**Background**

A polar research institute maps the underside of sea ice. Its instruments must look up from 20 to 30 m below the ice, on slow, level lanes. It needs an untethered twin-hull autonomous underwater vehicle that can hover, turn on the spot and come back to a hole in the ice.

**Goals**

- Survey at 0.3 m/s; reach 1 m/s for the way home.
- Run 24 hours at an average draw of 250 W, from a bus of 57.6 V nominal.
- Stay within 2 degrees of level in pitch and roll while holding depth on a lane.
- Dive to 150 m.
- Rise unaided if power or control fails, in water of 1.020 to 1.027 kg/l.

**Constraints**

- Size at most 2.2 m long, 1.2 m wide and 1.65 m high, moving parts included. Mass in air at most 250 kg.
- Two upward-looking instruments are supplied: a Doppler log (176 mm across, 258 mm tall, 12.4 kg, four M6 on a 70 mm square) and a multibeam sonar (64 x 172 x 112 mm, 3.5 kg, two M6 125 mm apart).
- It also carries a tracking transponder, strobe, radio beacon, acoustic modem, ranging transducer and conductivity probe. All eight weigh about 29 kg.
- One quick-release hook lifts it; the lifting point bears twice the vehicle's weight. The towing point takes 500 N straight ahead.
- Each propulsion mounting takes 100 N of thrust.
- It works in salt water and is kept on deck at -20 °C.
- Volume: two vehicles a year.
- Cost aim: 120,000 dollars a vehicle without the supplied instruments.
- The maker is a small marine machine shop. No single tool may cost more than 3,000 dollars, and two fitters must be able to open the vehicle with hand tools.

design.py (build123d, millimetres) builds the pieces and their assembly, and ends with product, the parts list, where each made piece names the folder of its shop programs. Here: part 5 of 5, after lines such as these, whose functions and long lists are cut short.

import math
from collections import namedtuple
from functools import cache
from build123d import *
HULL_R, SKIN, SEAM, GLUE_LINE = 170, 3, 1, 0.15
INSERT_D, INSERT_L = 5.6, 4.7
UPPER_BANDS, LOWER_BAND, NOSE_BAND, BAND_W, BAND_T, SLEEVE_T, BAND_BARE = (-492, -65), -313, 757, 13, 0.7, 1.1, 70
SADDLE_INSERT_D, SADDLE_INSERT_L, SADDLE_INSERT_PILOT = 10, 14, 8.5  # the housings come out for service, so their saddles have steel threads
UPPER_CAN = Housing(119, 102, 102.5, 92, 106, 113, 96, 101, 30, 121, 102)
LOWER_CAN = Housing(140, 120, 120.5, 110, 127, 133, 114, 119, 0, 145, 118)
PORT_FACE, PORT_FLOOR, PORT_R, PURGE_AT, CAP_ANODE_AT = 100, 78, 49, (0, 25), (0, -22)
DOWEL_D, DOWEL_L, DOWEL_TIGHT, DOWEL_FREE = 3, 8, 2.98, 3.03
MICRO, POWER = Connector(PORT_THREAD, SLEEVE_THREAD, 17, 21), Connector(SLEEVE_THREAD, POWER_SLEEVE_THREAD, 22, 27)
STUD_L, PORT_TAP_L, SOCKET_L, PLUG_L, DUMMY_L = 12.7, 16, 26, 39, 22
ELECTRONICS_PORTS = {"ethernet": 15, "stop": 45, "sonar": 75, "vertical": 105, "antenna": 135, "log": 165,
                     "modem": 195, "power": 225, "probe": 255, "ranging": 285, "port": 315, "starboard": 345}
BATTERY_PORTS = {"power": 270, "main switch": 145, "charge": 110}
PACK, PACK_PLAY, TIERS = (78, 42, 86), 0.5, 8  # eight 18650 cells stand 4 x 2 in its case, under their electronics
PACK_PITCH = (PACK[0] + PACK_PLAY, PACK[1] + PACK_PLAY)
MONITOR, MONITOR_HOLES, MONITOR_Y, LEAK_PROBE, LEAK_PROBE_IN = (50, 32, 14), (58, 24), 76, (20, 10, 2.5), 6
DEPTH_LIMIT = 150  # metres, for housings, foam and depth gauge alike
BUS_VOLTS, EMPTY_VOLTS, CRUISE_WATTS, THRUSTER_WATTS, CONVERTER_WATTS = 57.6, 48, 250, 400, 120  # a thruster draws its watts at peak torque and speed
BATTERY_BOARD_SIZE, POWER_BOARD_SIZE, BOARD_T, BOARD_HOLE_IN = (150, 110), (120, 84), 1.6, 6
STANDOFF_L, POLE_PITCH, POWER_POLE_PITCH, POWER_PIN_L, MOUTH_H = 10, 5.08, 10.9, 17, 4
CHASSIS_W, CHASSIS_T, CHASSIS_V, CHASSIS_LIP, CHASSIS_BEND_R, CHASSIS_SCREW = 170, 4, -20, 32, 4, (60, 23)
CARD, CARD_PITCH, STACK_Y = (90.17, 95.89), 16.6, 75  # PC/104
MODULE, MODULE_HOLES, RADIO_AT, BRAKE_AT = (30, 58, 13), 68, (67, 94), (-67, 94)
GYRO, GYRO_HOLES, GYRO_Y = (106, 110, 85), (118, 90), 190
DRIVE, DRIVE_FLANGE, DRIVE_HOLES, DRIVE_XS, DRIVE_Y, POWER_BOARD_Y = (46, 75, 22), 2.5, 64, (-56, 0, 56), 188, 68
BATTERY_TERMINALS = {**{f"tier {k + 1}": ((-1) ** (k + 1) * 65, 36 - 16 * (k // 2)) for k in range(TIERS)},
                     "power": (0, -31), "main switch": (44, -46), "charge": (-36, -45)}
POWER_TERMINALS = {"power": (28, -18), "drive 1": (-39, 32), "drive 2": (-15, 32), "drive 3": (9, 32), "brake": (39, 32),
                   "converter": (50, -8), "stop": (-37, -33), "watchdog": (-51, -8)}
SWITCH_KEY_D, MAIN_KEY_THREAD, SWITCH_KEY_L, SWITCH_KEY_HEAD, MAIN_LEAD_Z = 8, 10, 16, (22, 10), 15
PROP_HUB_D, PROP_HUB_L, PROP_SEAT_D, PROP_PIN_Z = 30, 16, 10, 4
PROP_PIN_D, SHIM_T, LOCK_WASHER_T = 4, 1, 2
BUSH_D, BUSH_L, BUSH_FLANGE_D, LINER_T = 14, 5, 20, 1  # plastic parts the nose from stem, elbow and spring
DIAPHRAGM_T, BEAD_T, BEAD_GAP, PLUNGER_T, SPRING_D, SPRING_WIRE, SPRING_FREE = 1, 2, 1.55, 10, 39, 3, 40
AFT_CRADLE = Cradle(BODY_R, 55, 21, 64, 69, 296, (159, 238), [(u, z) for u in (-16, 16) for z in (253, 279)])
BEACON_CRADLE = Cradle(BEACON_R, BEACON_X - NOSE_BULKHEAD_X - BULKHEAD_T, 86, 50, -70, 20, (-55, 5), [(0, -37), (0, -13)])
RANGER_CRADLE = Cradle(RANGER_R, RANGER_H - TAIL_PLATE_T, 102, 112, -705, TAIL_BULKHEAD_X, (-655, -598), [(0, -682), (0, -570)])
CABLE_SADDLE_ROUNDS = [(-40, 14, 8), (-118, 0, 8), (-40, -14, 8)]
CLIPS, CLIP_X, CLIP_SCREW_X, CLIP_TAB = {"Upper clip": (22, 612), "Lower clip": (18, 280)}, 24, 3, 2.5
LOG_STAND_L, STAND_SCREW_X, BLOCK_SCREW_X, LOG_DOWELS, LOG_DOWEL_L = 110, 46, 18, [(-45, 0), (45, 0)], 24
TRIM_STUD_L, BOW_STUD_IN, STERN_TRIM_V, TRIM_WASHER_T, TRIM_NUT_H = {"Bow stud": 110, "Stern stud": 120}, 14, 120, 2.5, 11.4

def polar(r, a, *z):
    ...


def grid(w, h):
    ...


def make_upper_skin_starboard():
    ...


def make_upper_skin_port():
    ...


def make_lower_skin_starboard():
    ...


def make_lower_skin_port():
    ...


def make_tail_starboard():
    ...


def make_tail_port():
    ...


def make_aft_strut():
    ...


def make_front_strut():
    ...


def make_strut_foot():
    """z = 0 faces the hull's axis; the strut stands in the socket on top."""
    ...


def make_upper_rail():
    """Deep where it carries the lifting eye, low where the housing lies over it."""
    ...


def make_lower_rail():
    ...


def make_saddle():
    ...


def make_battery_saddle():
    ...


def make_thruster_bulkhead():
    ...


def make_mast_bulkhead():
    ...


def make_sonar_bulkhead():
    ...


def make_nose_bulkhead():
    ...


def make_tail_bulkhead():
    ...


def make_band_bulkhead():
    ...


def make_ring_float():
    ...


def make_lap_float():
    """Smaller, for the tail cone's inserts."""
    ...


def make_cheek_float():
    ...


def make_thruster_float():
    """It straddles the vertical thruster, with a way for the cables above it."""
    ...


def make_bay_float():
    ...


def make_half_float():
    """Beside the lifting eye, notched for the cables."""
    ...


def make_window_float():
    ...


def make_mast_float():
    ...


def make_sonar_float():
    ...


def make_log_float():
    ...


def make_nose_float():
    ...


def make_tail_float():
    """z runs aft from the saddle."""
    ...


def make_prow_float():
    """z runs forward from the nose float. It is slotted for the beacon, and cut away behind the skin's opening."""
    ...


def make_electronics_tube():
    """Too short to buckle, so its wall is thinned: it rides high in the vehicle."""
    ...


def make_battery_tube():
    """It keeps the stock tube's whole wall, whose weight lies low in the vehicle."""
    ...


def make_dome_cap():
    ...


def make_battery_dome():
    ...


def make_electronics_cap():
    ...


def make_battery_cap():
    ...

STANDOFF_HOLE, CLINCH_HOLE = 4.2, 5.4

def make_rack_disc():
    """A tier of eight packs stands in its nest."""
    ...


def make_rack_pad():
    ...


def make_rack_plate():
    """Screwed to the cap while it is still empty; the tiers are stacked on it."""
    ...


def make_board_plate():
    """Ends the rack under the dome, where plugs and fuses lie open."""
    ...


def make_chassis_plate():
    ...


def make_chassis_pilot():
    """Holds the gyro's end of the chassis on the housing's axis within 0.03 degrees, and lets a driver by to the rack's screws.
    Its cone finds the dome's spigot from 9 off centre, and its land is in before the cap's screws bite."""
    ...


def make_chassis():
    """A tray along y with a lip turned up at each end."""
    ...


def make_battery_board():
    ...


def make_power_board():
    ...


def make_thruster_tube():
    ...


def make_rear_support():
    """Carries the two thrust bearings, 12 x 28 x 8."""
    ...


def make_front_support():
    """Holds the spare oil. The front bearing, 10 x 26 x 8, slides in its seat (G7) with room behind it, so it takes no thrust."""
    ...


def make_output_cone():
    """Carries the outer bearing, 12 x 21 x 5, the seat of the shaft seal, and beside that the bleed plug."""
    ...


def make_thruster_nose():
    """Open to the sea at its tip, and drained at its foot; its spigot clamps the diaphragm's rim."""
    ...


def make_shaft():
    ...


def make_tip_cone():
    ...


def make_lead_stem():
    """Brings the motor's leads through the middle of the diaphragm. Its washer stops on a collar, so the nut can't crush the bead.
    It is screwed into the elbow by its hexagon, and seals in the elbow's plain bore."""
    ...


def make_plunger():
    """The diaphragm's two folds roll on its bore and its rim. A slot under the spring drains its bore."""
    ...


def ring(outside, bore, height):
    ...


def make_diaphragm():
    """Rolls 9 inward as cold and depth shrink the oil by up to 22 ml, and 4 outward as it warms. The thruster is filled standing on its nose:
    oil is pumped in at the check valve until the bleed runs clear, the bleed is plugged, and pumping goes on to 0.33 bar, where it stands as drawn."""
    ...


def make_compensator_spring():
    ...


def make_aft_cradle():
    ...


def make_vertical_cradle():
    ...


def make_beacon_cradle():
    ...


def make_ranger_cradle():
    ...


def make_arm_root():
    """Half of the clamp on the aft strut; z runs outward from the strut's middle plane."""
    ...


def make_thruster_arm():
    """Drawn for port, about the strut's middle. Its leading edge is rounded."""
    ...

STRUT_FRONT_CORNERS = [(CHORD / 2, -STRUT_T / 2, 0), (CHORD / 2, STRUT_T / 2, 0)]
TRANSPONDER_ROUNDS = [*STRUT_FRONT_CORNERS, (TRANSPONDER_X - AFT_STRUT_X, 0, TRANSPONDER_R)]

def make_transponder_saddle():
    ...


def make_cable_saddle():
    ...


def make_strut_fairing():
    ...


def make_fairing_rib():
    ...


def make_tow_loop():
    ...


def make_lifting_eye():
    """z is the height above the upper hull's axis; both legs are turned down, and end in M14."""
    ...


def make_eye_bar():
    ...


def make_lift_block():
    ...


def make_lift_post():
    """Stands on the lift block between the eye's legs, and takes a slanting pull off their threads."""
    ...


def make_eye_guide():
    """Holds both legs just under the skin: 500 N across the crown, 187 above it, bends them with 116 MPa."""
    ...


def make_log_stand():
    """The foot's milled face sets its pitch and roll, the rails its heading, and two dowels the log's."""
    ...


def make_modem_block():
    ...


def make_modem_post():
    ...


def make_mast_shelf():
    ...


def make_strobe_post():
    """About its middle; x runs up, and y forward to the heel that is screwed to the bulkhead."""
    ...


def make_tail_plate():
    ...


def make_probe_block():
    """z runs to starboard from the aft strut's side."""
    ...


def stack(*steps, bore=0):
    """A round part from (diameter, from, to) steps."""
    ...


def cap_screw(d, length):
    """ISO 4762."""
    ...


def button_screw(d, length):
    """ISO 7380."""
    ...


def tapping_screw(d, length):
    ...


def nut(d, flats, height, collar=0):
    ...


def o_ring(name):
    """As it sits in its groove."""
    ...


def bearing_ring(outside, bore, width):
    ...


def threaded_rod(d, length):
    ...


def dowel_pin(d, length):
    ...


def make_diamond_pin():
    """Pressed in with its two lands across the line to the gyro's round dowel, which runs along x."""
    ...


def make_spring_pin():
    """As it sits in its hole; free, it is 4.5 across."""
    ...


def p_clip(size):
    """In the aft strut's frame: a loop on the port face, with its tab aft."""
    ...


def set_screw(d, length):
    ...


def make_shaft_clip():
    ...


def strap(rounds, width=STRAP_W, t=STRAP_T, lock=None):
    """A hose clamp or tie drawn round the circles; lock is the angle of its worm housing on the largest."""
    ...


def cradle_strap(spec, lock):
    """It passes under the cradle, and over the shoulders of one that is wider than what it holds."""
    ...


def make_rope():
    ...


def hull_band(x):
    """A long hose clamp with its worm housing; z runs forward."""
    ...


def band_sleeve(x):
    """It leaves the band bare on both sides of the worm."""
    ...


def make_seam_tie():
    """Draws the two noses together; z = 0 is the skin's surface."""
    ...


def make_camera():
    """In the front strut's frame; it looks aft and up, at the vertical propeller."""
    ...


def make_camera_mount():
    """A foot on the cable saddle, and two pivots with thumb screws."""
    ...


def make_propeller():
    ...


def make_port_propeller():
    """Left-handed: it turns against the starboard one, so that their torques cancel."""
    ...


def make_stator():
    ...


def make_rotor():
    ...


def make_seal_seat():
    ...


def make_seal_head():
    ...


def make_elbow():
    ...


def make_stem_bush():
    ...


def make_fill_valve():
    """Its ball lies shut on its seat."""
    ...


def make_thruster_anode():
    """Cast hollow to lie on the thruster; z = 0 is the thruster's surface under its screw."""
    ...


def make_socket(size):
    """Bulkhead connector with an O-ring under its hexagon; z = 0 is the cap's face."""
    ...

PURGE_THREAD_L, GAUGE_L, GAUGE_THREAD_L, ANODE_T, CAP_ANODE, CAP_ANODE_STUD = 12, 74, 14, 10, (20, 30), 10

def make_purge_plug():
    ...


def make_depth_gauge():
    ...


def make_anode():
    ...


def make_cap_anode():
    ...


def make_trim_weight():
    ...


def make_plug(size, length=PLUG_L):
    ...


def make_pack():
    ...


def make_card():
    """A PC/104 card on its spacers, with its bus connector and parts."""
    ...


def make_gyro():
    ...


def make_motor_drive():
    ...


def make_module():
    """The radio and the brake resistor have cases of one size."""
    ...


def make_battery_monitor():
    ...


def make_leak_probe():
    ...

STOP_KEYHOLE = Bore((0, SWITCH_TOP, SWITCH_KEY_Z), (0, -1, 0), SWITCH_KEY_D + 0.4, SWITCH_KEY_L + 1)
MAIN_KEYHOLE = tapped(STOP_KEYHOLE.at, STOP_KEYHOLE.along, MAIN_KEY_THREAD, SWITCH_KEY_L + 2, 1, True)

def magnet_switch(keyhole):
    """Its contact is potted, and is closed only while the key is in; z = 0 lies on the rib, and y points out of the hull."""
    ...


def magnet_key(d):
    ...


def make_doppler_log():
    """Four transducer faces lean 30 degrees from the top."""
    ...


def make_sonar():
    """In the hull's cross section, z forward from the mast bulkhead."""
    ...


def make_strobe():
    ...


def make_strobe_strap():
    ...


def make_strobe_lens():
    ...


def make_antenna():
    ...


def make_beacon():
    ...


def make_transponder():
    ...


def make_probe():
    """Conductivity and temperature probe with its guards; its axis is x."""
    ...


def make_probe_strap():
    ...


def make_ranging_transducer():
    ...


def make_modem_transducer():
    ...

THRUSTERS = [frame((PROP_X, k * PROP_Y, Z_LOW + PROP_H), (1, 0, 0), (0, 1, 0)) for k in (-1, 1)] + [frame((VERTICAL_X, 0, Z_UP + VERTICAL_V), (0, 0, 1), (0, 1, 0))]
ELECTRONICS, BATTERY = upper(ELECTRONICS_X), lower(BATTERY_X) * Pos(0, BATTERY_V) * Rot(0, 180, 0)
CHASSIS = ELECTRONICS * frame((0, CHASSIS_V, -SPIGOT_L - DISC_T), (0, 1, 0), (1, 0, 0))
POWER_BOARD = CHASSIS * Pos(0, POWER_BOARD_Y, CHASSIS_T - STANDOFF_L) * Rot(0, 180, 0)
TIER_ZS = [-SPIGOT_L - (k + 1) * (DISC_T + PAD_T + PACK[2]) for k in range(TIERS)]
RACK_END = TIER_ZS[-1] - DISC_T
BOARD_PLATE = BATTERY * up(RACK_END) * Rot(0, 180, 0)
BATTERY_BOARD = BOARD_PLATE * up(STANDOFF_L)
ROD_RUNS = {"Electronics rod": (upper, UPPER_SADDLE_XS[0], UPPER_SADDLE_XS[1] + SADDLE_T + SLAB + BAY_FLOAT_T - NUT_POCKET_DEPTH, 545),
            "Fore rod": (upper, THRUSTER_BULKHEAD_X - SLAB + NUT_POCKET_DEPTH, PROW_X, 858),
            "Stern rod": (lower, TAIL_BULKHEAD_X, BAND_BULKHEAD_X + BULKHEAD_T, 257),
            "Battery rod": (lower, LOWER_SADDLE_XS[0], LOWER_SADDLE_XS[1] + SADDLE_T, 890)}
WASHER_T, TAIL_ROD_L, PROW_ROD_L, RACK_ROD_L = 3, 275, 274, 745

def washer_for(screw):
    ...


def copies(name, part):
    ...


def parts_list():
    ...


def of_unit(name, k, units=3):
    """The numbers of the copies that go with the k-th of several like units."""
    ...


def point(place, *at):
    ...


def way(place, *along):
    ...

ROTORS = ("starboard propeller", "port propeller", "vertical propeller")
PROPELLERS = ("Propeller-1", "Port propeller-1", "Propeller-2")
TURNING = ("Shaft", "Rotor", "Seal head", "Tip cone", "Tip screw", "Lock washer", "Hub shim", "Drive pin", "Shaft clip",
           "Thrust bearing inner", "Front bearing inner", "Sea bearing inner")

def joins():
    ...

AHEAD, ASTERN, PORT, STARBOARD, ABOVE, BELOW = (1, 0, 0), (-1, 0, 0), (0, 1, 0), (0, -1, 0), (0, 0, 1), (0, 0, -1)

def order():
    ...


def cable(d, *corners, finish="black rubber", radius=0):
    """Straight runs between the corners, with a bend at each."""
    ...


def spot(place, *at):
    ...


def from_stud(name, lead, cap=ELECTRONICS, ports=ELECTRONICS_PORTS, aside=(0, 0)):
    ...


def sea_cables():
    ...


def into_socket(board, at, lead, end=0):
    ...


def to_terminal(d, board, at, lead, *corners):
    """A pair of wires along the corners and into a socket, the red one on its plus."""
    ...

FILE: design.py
def electronics_leads():
    def tray(*at):
        return spot(CHASSIS, *at)

    def to_card(k, x, lead=30):
        edge, level = STACK_Y - CARD[1] / 2, CHASSIS_T + (k + 1) * CARD_PITCH - 6
        return [tray(x, edge - lead, max(level, CHASSIS_LIP + 9)), *([tray(x, 6, CHASSIS_LIP + 9), tray(x, edge - 7, level)] if level < CHASSIS_LIP + 9 else []), tray(x, edge, level)]

    def past_gauge(name, aside=(0, 0)):
        u, v = polar(PORT_R, ELECTRONICS_PORTS[name])
        return [*from_stud(name, 14, aside=aside), *([spot(ELECTRONICS, math.copysign(28 if v < 0 else 46, u), 0, 28)] if abs(u) < 30 and (v < 0) != (name == "vertical") else [])]

    def card_side(k, x, y):
        return [tray(reach, y, CHASSIS_T + (k + 1) * CARD_PITCH - 0.8) for reach in (math.copysign(CARD[0] / 2, x), x)]

    def round_edge(k, side, y):
        return card_side(k, side * 72, y) + [tray(side * 91, y, 20)] if k else card_side(k, side * 91, y)

    def power(d, name, lead, *corners):
        return to_terminal(d, POWER_BOARD, POWER_TERMINALS[name], lead, *corners)

    def two_core(d, name, lead, *corners):
        return cable(d, *corners, *into_socket(POWER_BOARD, POWER_TERMINALS[name], lead))

    drive_front, module_top, radio_front = DRIVE_Y - (DRIVE_HOLES - 9) / 2, CHASSIS_T + MODULE[2], RADIO_AT[1] - MODULE[1] / 2
    leads = [*(cable(3.5, *from_stud("power", 56, aside=(-k * 2, 0)), *into_socket(POWER_BOARD, Vector(POWER_TERMINALS["power"]) + (k * POWER_POLE_PITCH / 2, 0), 38, POWER_PIN_L), finish=colour)
               for k, colour in ((-1, "red plastic"), (1, "black plastic"))),
             two_core(3, "stop", 16, *from_stud("stop", 21), tray(37, -20, -22)),
             *power(2, "converter", 41, *round_edge(0, -1, 60)), two_core(3, "watchdog", 40, *round_edge(1, 1, 60)),
             two_core(4, "brake", 24, tray(BRAKE_AT[0], 108, module_top), tray(BRAKE_AT[0], 108, module_top + 15), tray(-93, 108, module_top + 15), tray(-93, 116, -11)),
             cable(3, tray(0, STACK_Y + CARD[1] / 2 - 20, CHASSIS_T + 4 * CARD_PITCH), tray(0, STACK_Y + CARD[1] / 2 - 20, CHASSIS_T + 78), tray(0, GYRO_Y - GYRO[1] / 2, CHASSIS_T + 78)),
             cable(3, *(spot(ELECTRONICS, 0, v, PORT_FLOOR - GAUGE_L - back) for v, back in ((0, 0), (0, 11), (44.4, 11))), to_card(3, 0)[-1]),
             cable(3, *round_edge(3, 1, 110), tray(91, 110, -8), tray(70, 150, -32), tray(DRIVE_XS[2] + 10, DRIVE_Y, -34), tray(DRIVE_XS[2] + 10, DRIVE_Y, -DRIVE[2])),
             cable(3, *card_side(3, RADIO_AT[0], 85), tray(RADIO_AT[0], 85, module_top), finish="grey plastic"),
             cable(2.8, *past_gauge("antenna"), tray(-20, -34, 52), tray(46, -22, 48), tray(46, 12, 44), tray(75, 38, 11), tray(75, radio_front, 11), finish="#b07840 plastic"),
             cable(1.5, tray(LEAK_PROBE[0] / 2, LEAK_PROBE[2] / 2, LEAK_PROBE_IN - UPPER_CAN.disc_r - CHASSIS_V), tray(30, LEAK_PROBE[2] / 2, -68), tray(90, 20, -12), tray(90, 44, 36), *card_side(1, 60, 44)[::-1])]
    leads += [cable(3, tray(a + 10, DRIVE_Y + 15, -DRIVE[2]), tray(a + 10, DRIVE_Y + 15, -33), tray(b - 10, DRIVE_Y + 15, -33), tray(b - 10, DRIVE_Y + 15, -DRIVE[2])) for a, b in zip(DRIVE_XS, DRIVE_XS[1:])]
    for k, (name, x) in enumerate(zip(("vertical", "port", "starboard"), DRIVE_XS)):
        lane = 0.8 * x + 12 * (k == 1)
        leads += [*power(3, f"drive {3 - k}", 16, tray(0.85 * x, drive_front, -14), tray(0.85 * x, 147, -14)),
                  cable(5, *past_gauge(name), tray(lane, -25, -38), tray(lane, 30, -38), tray(lane, DRIVE_Y - 15, -46), tray(lane, DRIVE_Y - 15, -DRIVE[2]))]

    # 24 V in two-core leads, from the converter card to sonar, log, gyro and modem card
    leads += [cable(2.5, *past_gauge(name, (0, 3)), *to_card(0, x, 42), finish="red plastic") for name, x in (("sonar", 8), ("log", -12))]
    leads += [cable(2.5, *card_side(0, 62, 114), tray(66, 160, 45), tray(GYRO[0] / 2, 160, 45), finish="red plastic"),
              cable(2.5, *card_side(0, -62, 40), *card_side(2, -62, 40)[::-1], finish="red plastic")]
    signals = {"ethernet": (1, 28), "sonar": (1, 14), "modem": (2, -28), "ranging": (2, 20), "log": (3, -30), "power": (3, -22), "probe": (3, -14)}
    return leads + [cable(3, *past_gauge(name, (0, 4 * (name == "power"))), *to_card(card, x, 42), finish="grey plastic") for name, (card, x) in signals.items()]


# A tier's harness runs from pack to pack with their data bus, and joins them as two strings of four
PACK_SIDE, PACK_END = (PACK_PITCH[0] + PACK[0]) / 2, PACK_PITCH[1] + PACK[1] / 2
PACK_LINKS = ([(PACK_SIDE, 12), (PACK_SIDE + 8, 12), (PACK_SIDE + 8, 33), (PACK_SIDE, 33)], [(54, PACK_END), (54, 2 * PACK_PITCH[1]), (PACK[0] / 2, 2 * PACK_PITCH[1])])
TIER_LANE, SENSE_LANE, CAP_LANE = 97, 102, 98


def battery_leads():
    """Those from the cap and the tiers lie in the rack's two notches, and are plugged in at its open end."""
    def board(*at):
        return spot(BATTERY_BOARD, *at)

    def rack(x, y, z):
        return spot(BOARD_PLATE, x, y, RACK_END - z)

    def from_cap(name, side, y, rise, aside=(0, 0)):
        return [*from_stud(name, 24, BATTERY, BATTERY_PORTS, aside), rack(side * CAP_LANE, y, 10), board(side * CAP_LANE, y, rise)]

    def two_core(d, name, side, y, lead, aside=(0, 0), end=0):
        return cable(d, *from_cap(name, side, y, 28, aside), board(side * 66, -72, 28), *into_socket(BATTERY_BOARD, BATTERY_TERMINALS[name], lead, end))

    probe = LOWER_CAN.disc_r - LEAK_PROBE_IN - LEAK_PROBE[1] / 2
    leads = [two_core(8, "power", 1, -25, 60, (0, -2), POWER_PIN_L), two_core(3, "main switch", 1, -16, 28), two_core(6, "charge", -1, -25, 42),
             cable(2.5, *from_cap("power", 1, 27, 8, (0, 4)), board(50, MONITOR_Y, 8), board(MONITOR[0] / 2, MONITOR_Y, 8), finish="grey plastic"),
             cable(1.5, *(spot(BOARD_PLATE, 0, probe + 1, z) for z in (LEAK_PROBE[2], 8)), board(0, probe - 7, 8), board(0, MONITOR_Y + MONITOR[1] / 2, 8))]
    for k, z in enumerate(TIER_ZS):
        x, y = BATTERY_TERMINALS[f"tier {k + 1}"]
        side, middle, socket, lane = math.copysign(1, x), z + PACK[2] / 2, (math.copysign(3 + 5.5 * (k // 2), x), MONITOR_Y), y / 2 - 3
        leads += to_terminal(1.8, BATTERY_BOARD, (x, y), 20, *(rack(side * r, lane, middle) for r in (PACK_SIDE, TIER_LANE)), board(side * TIER_LANE, lane, BOARD_T + MOUTH_H))
        leads += [cable(2.5, *(rack(side * r, lane, middle) for r in (PACK_SIDE, SENSE_LANE)), board(side * SENSE_LANE, lane, 38), board(*socket, 38), board(*socket, MONITOR[2]), finish="grey plastic")]
        leads += [cable(2, *(spot(BATTERY, i * u, j * v, z + 15) for u, v in link)) for link in PACK_LINKS for i, j in grid(2, 2)][1:]
    return leads


if __name__ == "__main__":
    assembly = Compound(children=[
        *copies("Upper skin starboard", make_upper_skin_starboard()),  # Upper skin starboard
        *copies("Upper skin port", make_upper_skin_port()),  # Upper skin port
        *copies("Lower skin starboard", make_lower_skin_starboard()),  # Lower skin starboard
        *copies("Lower skin port", make_lower_skin_port()),  # Lower skin port
        *copies("Tail starboard", make_tail_starboard()),  # Tail starboard
        *copies("Tail port", make_tail_port()),  # Tail port
        *copies("Hull band", hull_band(0)),  # Hull band
        *copies("Nose band", hull_band(NOSE_BAND)),  # Nose band
        *copies("Hull sleeve", band_sleeve(0)),  # Hull sleeve
        *copies("Nose sleeve", band_sleeve(NOSE_BAND)),  # Nose sleeve
        *copies("Seam tie", make_seam_tie()),  # Seam tie
        *copies("Skin screw", tapping_screw(4.8, 16)),  # Skin screw
        *copies("Tail screw", button_screw(4, 8)),  # Tail screw
        *copies("Tail insert", stack((INSERT_D + 0.08, -INSERT_L, 0), (7.5, -INSERT_L, -SKIN - 0.05), bore=4)),  # Tail insert
        *copies("Aft strut", make_aft_strut()),  # Aft strut
        *copies("Front strut", make_front_strut()),  # Front strut
        *copies("Strut foot", make_strut_foot()),  # Strut foot
        *copies("Strut washer", washer_for("Strut bolt")),  # Strut washer
        *copies("Strut bolt", cap_screw(10, 25)),  # Strut bolt
        *copies("Upper rail", make_upper_rail()),  # Upper rail
        *copies("Lower rail", make_lower_rail()),  # Lower rail
        *copies("Foot washer", washer_for("Foot bolt")),  # Foot washer
        *copies("Foot bolt", cap_screw(10, 25)),  # Foot bolt
        *copies("Lift washer", washer_for("Lift bolt")),  # Lift washer
        *copies("Lift bolt", cap_screw(10, 25)),  # Lift bolt
        *copies("Rib screw", tapping_screw(4.8, 25)),  # Rib screw
        *copies("Anode", make_anode()),  # Anode
        *copies("Anode washer", washer_for("Anode screw")),  # Anode washer
        *copies("Anode screw", cap_screw(6, 16)),  # Anode screw
        *copies("Trim weight", make_trim_weight()),  # Trim weight
        *copies("Bow stud", threaded_rod(10, TRIM_STUD_L["Bow stud"])),  # Bow stud
        *copies("Stern stud", threaded_rod(10, TRIM_STUD_L["Stern stud"])),  # Stern stud
        *copies("Trim washer", ring(30, 10.5, TRIM_WASHER_T)),  # Trim washer
        *copies("Trim nut", nut(10, 16, 8.4, TRIM_NUT_H)),  # Trim nut
        *copies("Saddle", make_saddle()),  # Saddle
        *copies("Battery saddle", make_battery_saddle()),  # Battery saddle
        *copies("Saddle insert", stack((SADDLE_INSERT_D, -SADDLE_INSERT_L, 0), bore=6)),  # Saddle insert
        *copies("Saddle screw", cap_screw(6, 20)),  # Saddle screw
        *copies("Thruster bulkhead", make_thruster_bulkhead()),  # Thruster bulkhead
        *copies("Mast bulkhead", make_mast_bulkhead()),  # Mast bulkhead
        *copies("Sonar bulkhead", make_sonar_bulkhead()),  # Sonar bulkhead
        *copies("Nose bulkhead", make_nose_bulkhead()),  # Nose bulkhead
        *copies("Tail bulkhead", make_tail_bulkhead()),  # Tail bulkhead
        *copies("Band bulkhead", make_band_bulkhead()),  # Band bulkhead

        *copies("Lap float", make_lap_float()),  # Lap float
        *copies("Ring float", make_ring_float()),  # Ring float
        *copies("Cheek float", make_cheek_float()),  # Cheek float
        *copies("Bay float", make_bay_float()),  # Bay float
        *copies("Thruster float", make_thruster_float()),  # Thruster float
        *copies("Half float", make_half_float()),  # Half float
        *copies("Window float", make_window_float()),  # Window float
        *copies("Mast float", make_mast_float()),  # Mast float
        *copies("Sonar float", make_sonar_float()),  # Sonar float
        *copies("Log float", make_log_float()),  # Log float
        *copies("Nose float", make_nose_float()),  # Nose float
        *copies("Tail float", make_tail_float()),  # Tail float
        *copies("Prow float", make_prow_float()),  # Prow float
        *copies("Electronics rod", threaded_rod(6, ROD_RUNS["Electronics rod"][-1])),  # Electronics rod
        *copies("Fore rod", threaded_rod(6, ROD_RUNS["Fore rod"][-1])),  # Fore rod
        *copies("Stern rod", threaded_rod(6, ROD_RUNS["Stern rod"][-1])),  # Stern rod
        *copies("Battery rod", threaded_rod(6, ROD_RUNS["Battery rod"][-1])),  # Battery rod
        *copies("Tail rod", threaded_rod(6, TAIL_ROD_L)),  # Tail rod
        *copies("Prow rod", threaded_rod(6, PROW_ROD_L)),  # Prow rod
        *copies("Broad washer", ring(24, 6.4, WASHER_T)),  # Broad washer
        *copies("Rod nut", nut(6, 10, 5.2, 7)),  # Rod nut
        *copies("Electronics tube", make_electronics_tube()),  # Electronics tube
        *copies("Battery tube", make_battery_tube()),  # Battery tube
        *copies("Electronics cap", make_electronics_cap()),  # Electronics cap
        *copies("Battery cap", make_battery_cap()),  # Battery cap
        *copies("Dome cap", make_dome_cap()),  # Dome cap
        *copies("Battery dome", make_battery_dome()),  # Battery dome
        *copies("Cap O-ring", o_ring("Cap O-ring")),  # Cap O-ring
        *copies("Battery O-ring", o_ring("Battery O-ring")),  # Battery O-ring
        *copies("Cap screw", cap_screw(5, 20)),  # Cap screw
        *copies("Socket", make_socket(MICRO)),  # Socket
        *copies("Plug", make_plug(MICRO)),  # Plug
        *copies("Dummy plug", make_plug(MICRO, DUMMY_L)),  # Dummy plug
        *copies("Power socket", make_socket(POWER)),  # Power socket
        *copies("Power plug", make_plug(POWER)),  # Power plug
        *copies("Coax socket", make_socket(MICRO)),  # Coax socket
        *copies("Coax plug", make_plug(MICRO)),  # Coax plug
        *copies("Magnet switch", magnet_switch(STOP_KEYHOLE)),  # Magnet switch
        *copies("Magnet key", magnet_key(SWITCH_KEY_D)),  # Magnet key
        *copies("Main switch", magnet_switch(MAIN_KEYHOLE)),  # Main switch
        *copies("Main key", magnet_key(MAIN_KEY_THREAD)),  # Main key
        *copies("Switch screw", tapping_screw(3.5, 16)),  # Switch screw
        *copies("Purge plug", make_purge_plug()),  # Purge plug
        *copies("Cap anode", make_cap_anode()),  # Cap anode
        *copies("Depth gauge", make_depth_gauge()),  # Depth gauge
        *copies("Rack screw", cap_screw(4, 10)),  # Rack screw
        *copies("Rack dowel", dowel_pin(DOWEL_D, DOWEL_L)),  # Rack dowel
        *copies("Rack plate", make_rack_plate()),  # Rack plate
        *copies("Rack disc", make_rack_disc()),  # Rack disc
        *copies("Rack pad", make_rack_pad()),  # Rack pad
        *copies("Battery pack", make_pack()),  # Battery pack
        *copies("Rack rod", threaded_rod(5, RACK_ROD_L)),  # Rack rod
        *copies("Rack nut", nut(5, 8, 4.7, 6.2)),  # Rack nut
        *copies("Board plate", make_board_plate()),  # Board plate
        *copies("Battery monitor", make_battery_monitor()),  # Battery monitor
        *copies("Leak probe", make_leak_probe()),  # Leak probe
        *copies("Battery board", make_battery_board()),  # Battery board
        *copies("Power board", make_power_board()),  # Power board
        *copies("Standoff", ring(STANDOFF_HOLE, 3, STANDOFF_L)),  # Standoff
        *copies("Board screw", cap_screw(3, 6)),  # Board screw
        *copies("Chassis", make_chassis()),  # Chassis
        *copies("Chassis plate", make_chassis_plate()),  # Chassis plate
        *copies("Chassis pilot", make_chassis_pilot()),  # Chassis pilot
        *copies("Chassis screw", cap_screw(4, 8)),  # Chassis screw
        *copies("Converter card", make_card()),  # Converter card
        *copies("Computer card", make_card()),  # Computer card
        *copies("Modem card", make_card()),  # Modem card
        *copies("Serial card", make_card()),  # Serial card
        *copies("Stack screw", cap_screw(3, 70)),  # Stack screw
        *copies("Gyro nut", stack((CLINCH_HOLE, -0.9, 0), (7.9, 0, 2), bore=4)),  # Gyro nut
        *copies("Gyro", make_gyro()),  # Gyro
        *copies("Gyro screw", cap_screw(4, 12)),  # Gyro screw
        *copies("Gyro dowel", dowel_pin(DOWEL_D, DOWEL_L)),  # Gyro dowel
        *copies("Diamond pin", make_diamond_pin()),  # Diamond pin
        *copies("Radio", make_module()),  # Radio
        *copies("Brake resistor", make_module()),  # Brake resistor
        *copies("Module screw", cap_screw(3, 6)),  # Module screw
        *copies("Motor drive", make_motor_drive()),  # Motor drive
        *copies("Drive screw", cap_screw(3, 6)),  # Drive screw
        *copies("Thruster tube", make_thruster_tube()),  # Thruster tube
        *copies("Rear support", make_rear_support()),  # Rear support
        *copies("Front support", make_front_support()),  # Front support
        *copies("Output cone", make_output_cone()),  # Output cone
        *copies("Thruster nose", make_thruster_nose()),  # Thruster nose
        *copies("Stator", make_stator()),  # Stator
        *copies("Seal seat", make_seal_seat()),  # Seal seat
        *copies("Lead stem", make_lead_stem()),  # Lead stem
        *copies("Plunger", make_plunger()),  # Plunger
        *copies("Shaft", make_shaft()),  # Shaft
        *copies("Rotor", make_rotor()),  # Rotor
        *copies("Seal head", make_seal_head()),  # Seal head
        *copies("Propeller", make_propeller()),  # Propeller
        *copies("Port propeller", make_port_propeller()),  # Port propeller
        *copies("Tip cone", make_tip_cone()),  # Tip cone
        *copies("Thrust bearing outer", bearing_ring(28, 17.3, 8)),  # Thrust bearing outer
        *copies("Thrust bearing inner", ring(17.1, 12, 8)),  # Thrust bearing inner
        *copies("Front bearing outer", bearing_ring(26, 15.3, 8)),  # Front bearing outer
        *copies("Front bearing inner", ring(15.1, 10, 8)),  # Front bearing inner
        *copies("Sea bearing outer", bearing_ring(21, 15.1, 5)),  # Sea bearing outer
        *copies("Sea bearing inner", ring(14.9, 12, 5)),  # Sea bearing inner
        *copies("Shaft clip", make_shaft_clip()),  # Shaft clip
        *copies("Drive pin", dowel_pin(PROP_PIN_D, 22)),  # Drive pin
        *copies("Hub shim", ring(16, PROP_SEAT_D, SHIM_T)),  # Hub shim
        *copies("Lock washer", ring(9, 5.4, LOCK_WASHER_T)),  # Lock washer
        *copies("Tip screw", cap_screw(5, 16)),  # Tip screw
        *copies("Support O-ring", o_ring("Support O-ring")),  # Support O-ring
        *copies("Cone O-ring", o_ring("Cone O-ring")),  # Cone O-ring
        *copies("Stem O-ring", o_ring("Stem O-ring")),  # Stem O-ring
        *copies("Tube screw", button_screw(4, 8)),  # Tube screw
        *copies("Cone screw", cap_screw(4, 20)),  # Cone screw
        *copies("Nose screw", cap_screw(3, 12)),  # Nose screw
        *copies("Fill valve", make_fill_valve()),  # Fill valve
        *copies("Bleed plug", set_screw(8, 8)),  # Bleed plug
        *copies("Thruster anode", make_thruster_anode()),  # Thruster anode
        *copies("Zinc screw", button_screw(4, 8)),  # Zinc screw
        *copies("Stem bush", make_stem_bush()),  # Stem bush
        *copies("Spring liner", ring(SPRING_D + 1.6, SPRING_D - 7, LINER_T)),  # Spring liner
        *copies("Key screw", cap_screw(4, 5)),  # Key screw
        *copies("Diaphragm", make_diaphragm()),  # Diaphragm
        *copies("Compensator spring", make_compensator_spring()),  # Compensator spring
        *copies("Stem washer", ring(24, 13, 2.5)),  # Stem washer
        *copies("Stem nut", nut(12, 18, 6)),  # Stem nut
        *copies("Elbow", make_elbow()),  # Elbow
        *copies("Aft cradle", make_aft_cradle()),  # Aft cradle
        *copies("Vertical cradle", make_vertical_cradle()),  # Vertical cradle
        *copies("Thruster clamp", cradle_strap(AFT_CRADLE, 20)),  # Thruster clamp
        *copies("Cradle washer", washer_for("Cradle bolt")),  # Cradle washer
        *copies("Cradle bolt", cap_screw(5, 30)),  # Cradle bolt
        *copies("Cradle nut", nut(5, 8, 4.7, 6.2)),  # Cradle nut
        *copies("Cradle screw", tapping_screw(4.8, 19)),  # Cradle screw
        *copies("Thruster arm", make_thruster_arm()),  # Thruster arm
        *copies("Arm root", make_arm_root()),  # Arm root
        *copies("Root bolt", cap_screw(8, 55)),  # Root bolt
        *copies("Root nut", nut(8, 13, 6.8, 9.2)),  # Root nut
        *copies("Strut fairing", make_strut_fairing()),  # Strut fairing
        *copies("Fairing rib", make_fairing_rib()),  # Fairing rib
        *copies("Rib set screw", set_screw(6, 12)),  # Rib set screw
        *copies("Fairing screw", tapping_screw(3.5, 13)),  # Fairing screw
        *copies("Tow loop", make_tow_loop()),  # Tow loop
        *copies("Loop pin", make_spring_pin()),  # Loop pin
        *copies("Cable saddle", make_cable_saddle()),  # Cable saddle
        *copies("Saddle clamp", strap(STRUT_FRONT_CORNERS + CABLE_SADDLE_ROUNDS)),  # Saddle clamp
        *copies("Camera", make_camera()),  # Camera
        *copies("Camera mount", make_camera_mount()),  # Camera mount
        *copies("Camera screw", tapping_screw(3.5, 13)),  # Camera screw
        *copies("Upper clip", p_clip(CLIPS["Upper clip"][0])),  # Upper clip
        *copies("Lower clip", p_clip(CLIPS["Lower clip"][0])),  # Lower clip
        *copies("Clip screw", button_screw(5, 10)),  # Clip screw
        *copies("Lifting eye", make_lifting_eye()),  # Lifting eye
        *copies("Eye bar", make_eye_bar()),  # Eye bar
        *copies("Lift block", make_lift_block()),  # Lift block
        *copies("Lift post", make_lift_post()),  # Lift post
        *copies("Lift post washer", washer_for("Lift post bolt")),  # Lift post washer
        *copies("Lift post bolt", cap_screw(10, 50)),  # Lift post bolt
        *copies("Eye guide", make_eye_guide()),  # Eye guide
        *copies("Guide screw", cap_screw(8, 30)),  # Guide screw
        *copies("Eye nut", nut(14, 21, 12.8)),  # Eye nut
        *copies("Doppler log", make_doppler_log()),  # Doppler log
        *copies("Log stand", make_log_stand()),  # Log stand
        *copies("Log dowel", dowel_pin(6, LOG_DOWEL_L)),  # Log dowel
        *copies("Log washer", washer_for("Log screw")),  # Log washer
        *copies("Log screw", cap_screw(6, 40)),  # Log screw
        *copies("Sonar", make_sonar()),  # Sonar
        *copies("Sonar washer", washer_for("Sonar screw")),  # Sonar washer
        *copies("Sonar screw", cap_screw(6, 20)),  # Sonar screw
        *copies("Mast shelf", make_mast_shelf()),  # Mast shelf
        *copies("Shelf screw", tapping_screw(4.8, 32)),  # Shelf screw
        *copies("Strobe", make_strobe()),  # Strobe
        *copies("Strobe lens", make_strobe_lens()),  # Strobe lens
        *copies("Strobe post", make_strobe_post()),  # Strobe post
        *copies("Strobe strap", make_strobe_strap()),  # Strobe strap
        *copies("Heel washer", washer_for("Heel screw")),  # Heel washer
        *copies("Heel screw", cap_screw(6, 20)),  # Heel screw
        *copies("Antenna", make_antenna()),  # Antenna
        *copies("Antenna nut", nut(10, 16, 8.4, 11.4)),  # Antenna nut
        *copies("Beacon", make_beacon()),  # Beacon
        *copies("Beacon cradle", make_beacon_cradle()),  # Beacon cradle
        *copies("Beacon clamp", cradle_strap(BEACON_CRADLE, 90)),  # Beacon clamp
        *copies("Beacon screw", tapping_screw(4.8, 38)),  # Beacon screw
        *copies("Transponder", make_transponder()),  # Transponder
        *copies("Transponder saddle", make_transponder_saddle()),  # Transponder saddle
        *copies("Transponder clamp", strap(TRANSPONDER_ROUNDS, lock=120)),  # Transponder clamp
        *copies("Rope", make_rope()),  # Rope
        *copies("Probe block", make_probe_block()),  # Probe block
        *copies("Probe washer", washer_for("Probe bolt")),  # Probe washer
        *copies("Probe bolt", cap_screw(8, 45)),  # Probe bolt
        *copies("Block screw", tapping_screw(4.8, 19)),  # Block screw
        *copies("Probe", make_probe()),  # Probe
        *copies("Probe strap", make_probe_strap()),  # Probe strap
        *copies("Tail plate", make_tail_plate()),  # Tail plate
        *copies("Plate screw", tapping_screw(4.8, 32)),  # Plate screw
        *copies("Ranger cradle", make_ranger_cradle()),  # Ranger cradle
        *copies("Ranging transducer", make_ranging_transducer()),  # Ranging transducer
        *copies("Ranger clamp", cradle_strap(RANGER_CRADLE, 100)),  # Ranger clamp
        *copies("Ranger screw", tapping_screw(4.8, 38)),  # Ranger screw
        *copies("Modem block", make_modem_block()),  # Modem block
        *copies("Modem post", make_modem_post()),  # Modem post
        *copies("Modem transducer", make_modem_transducer()),  # Modem transducer
        *copies("Post washer", washer_for("Post bolt")),  # Post washer
        *copies("Post bolt", cap_screw(8, 40)),  # Post bolt
        *copies("Modem screw", cap_screw(5, 20)),  # Modem screw
    ])

    product = {
        "name": "Twin-hull autonomous underwater vehicle",
        "yearly": 2,
        "pieces": parts_list(),
        "bodies": {"frame": [], **{rotor: [PROPELLERS[k - 1], *(f"{name}-{n}" for name in TURNING for n in of_unit(name, k))] for k, rotor in enumerate(ROTORS, 1)}},
        "joins": joins(),
        "joints": [{"name": rotor, "type": "hinge", "on": "frame", "moves": rotor, "at": point(place, 0, 0, 0), "axis": way(place, 0, 0, 1)} for rotor, place in zip(ROTORS, THRUSTERS)],
        "drives": [{"joint": rotor, "by": [f"Stator-{k}", f"Rotor-{k}"], "rated": 4, "peak": 8, "speed": 2400} for k, rotor in enumerate(ROTORS, 1)],
        "balances": True,
        "stands": False,
        "mounted": ["Lifting eye-1"],
        "order": order(),
        # Rails. Bus: 8 tiers of 4 x 2 packs, 57.6 V (48 to 67), 6.3 kWh, through diodes into two banks with a 20 A fuse each, the 50 A power connectors and 4 mm2 of cable.
        # It carries 4.3 A at cruise, and 27.5 A with three thrusters at peak on an empty battery. The main switch's transistors break its return; their key is screwed in, under the skin.
        # Charge: the charger plugs into the cap's charge socket, which has neither 12 V nor data, is dead behind a 2.5 A fuse and a diode for each tier, and dives under a dummy plug.
        # The packs balance their cells, and report to the battery monitor, as does its leak probe; the monitor's RS-485 and its 12 V run in the power cable to the serial card.
        # Thrusters: bus, a switch and a 10 A fuse each on the power board, motor drive (10 A; 8.3 A from the bus at peak torque and speed), thruster cable with three phases and the Hall sensors.
        # The three 10 A and the converter's 3 A come to 33 A, so a branch's fuse opens before the banks' 40 A. All are regular blade fuses of 80 V.
        # Braking: from 69.9 V down to 68.6 the power board's chopper puts the 4.7 ohm resistor across the bus: 1,040 W, against 1,000 from three drives at peak torque and speed.
        # Converter card: bus, 3 A fuse; 24 V 3 A by leads of their own to log, sonar, gyro and modem card; 5 V 4 A and 12 V 1 A on the stack's bus.
        # Serial card: log, gyro and the drives' RS-485, and with 12 V probe, gauge, radio and battery monitor. Computer: sonar, deck link and leak probe. Modem card: both transducers.
        # Stop: the stop switch and the computer's watchdog contact in series keep the three switches on. The loop counts as closed only under 9 ohms, so sea water can't close it;
        # a pull on the cord in the top opening opens it, and the vehicle floats up. The loop under the lower hull is the dummy plug's lanyard.
        # There are no holding brakes. Strobe, beacon, transponder and camera have their own cells.
        "cables": sea_cables() + electronics_leads() + battery_leads(),
        "show": [{"move": dict(zip(ROTORS, turns)), "seconds": 1.5, "steady": True} for turns in ((0, 0, -900), (1080, -1080, -1260), (1800, -360, -1620), (1800, -360, -720))],
        # This one weighs 215 with oil and cables and floats level with 2.8 to spare, its buoyancy 156 above its weight; its trim discs take off 3.7 more.
        # Its foam, its aluminium housings and its depth gauge are for five times its working depth under ice
        "spec": {"size": [2000, 965, 1460], "grams": 250000, "volts": BUS_VOLTS, "watts": CRUISE_WATTS, "run_hours": 24, "ip": 68, "depth_m": DEPTH_LIMIT,
                 "loads": [*({"on": copy, "newtons": 100, "way": way(place, 0, 0, 1)} for copy, place in zip(PROPELLERS, THRUSTERS)),
                           *({"joint": rotor, "newton_metres": 8} for rotor in ROTORS), {"on": "Tow loop-1", "newtons": 500, "way": list(AHEAD)}]},
    }
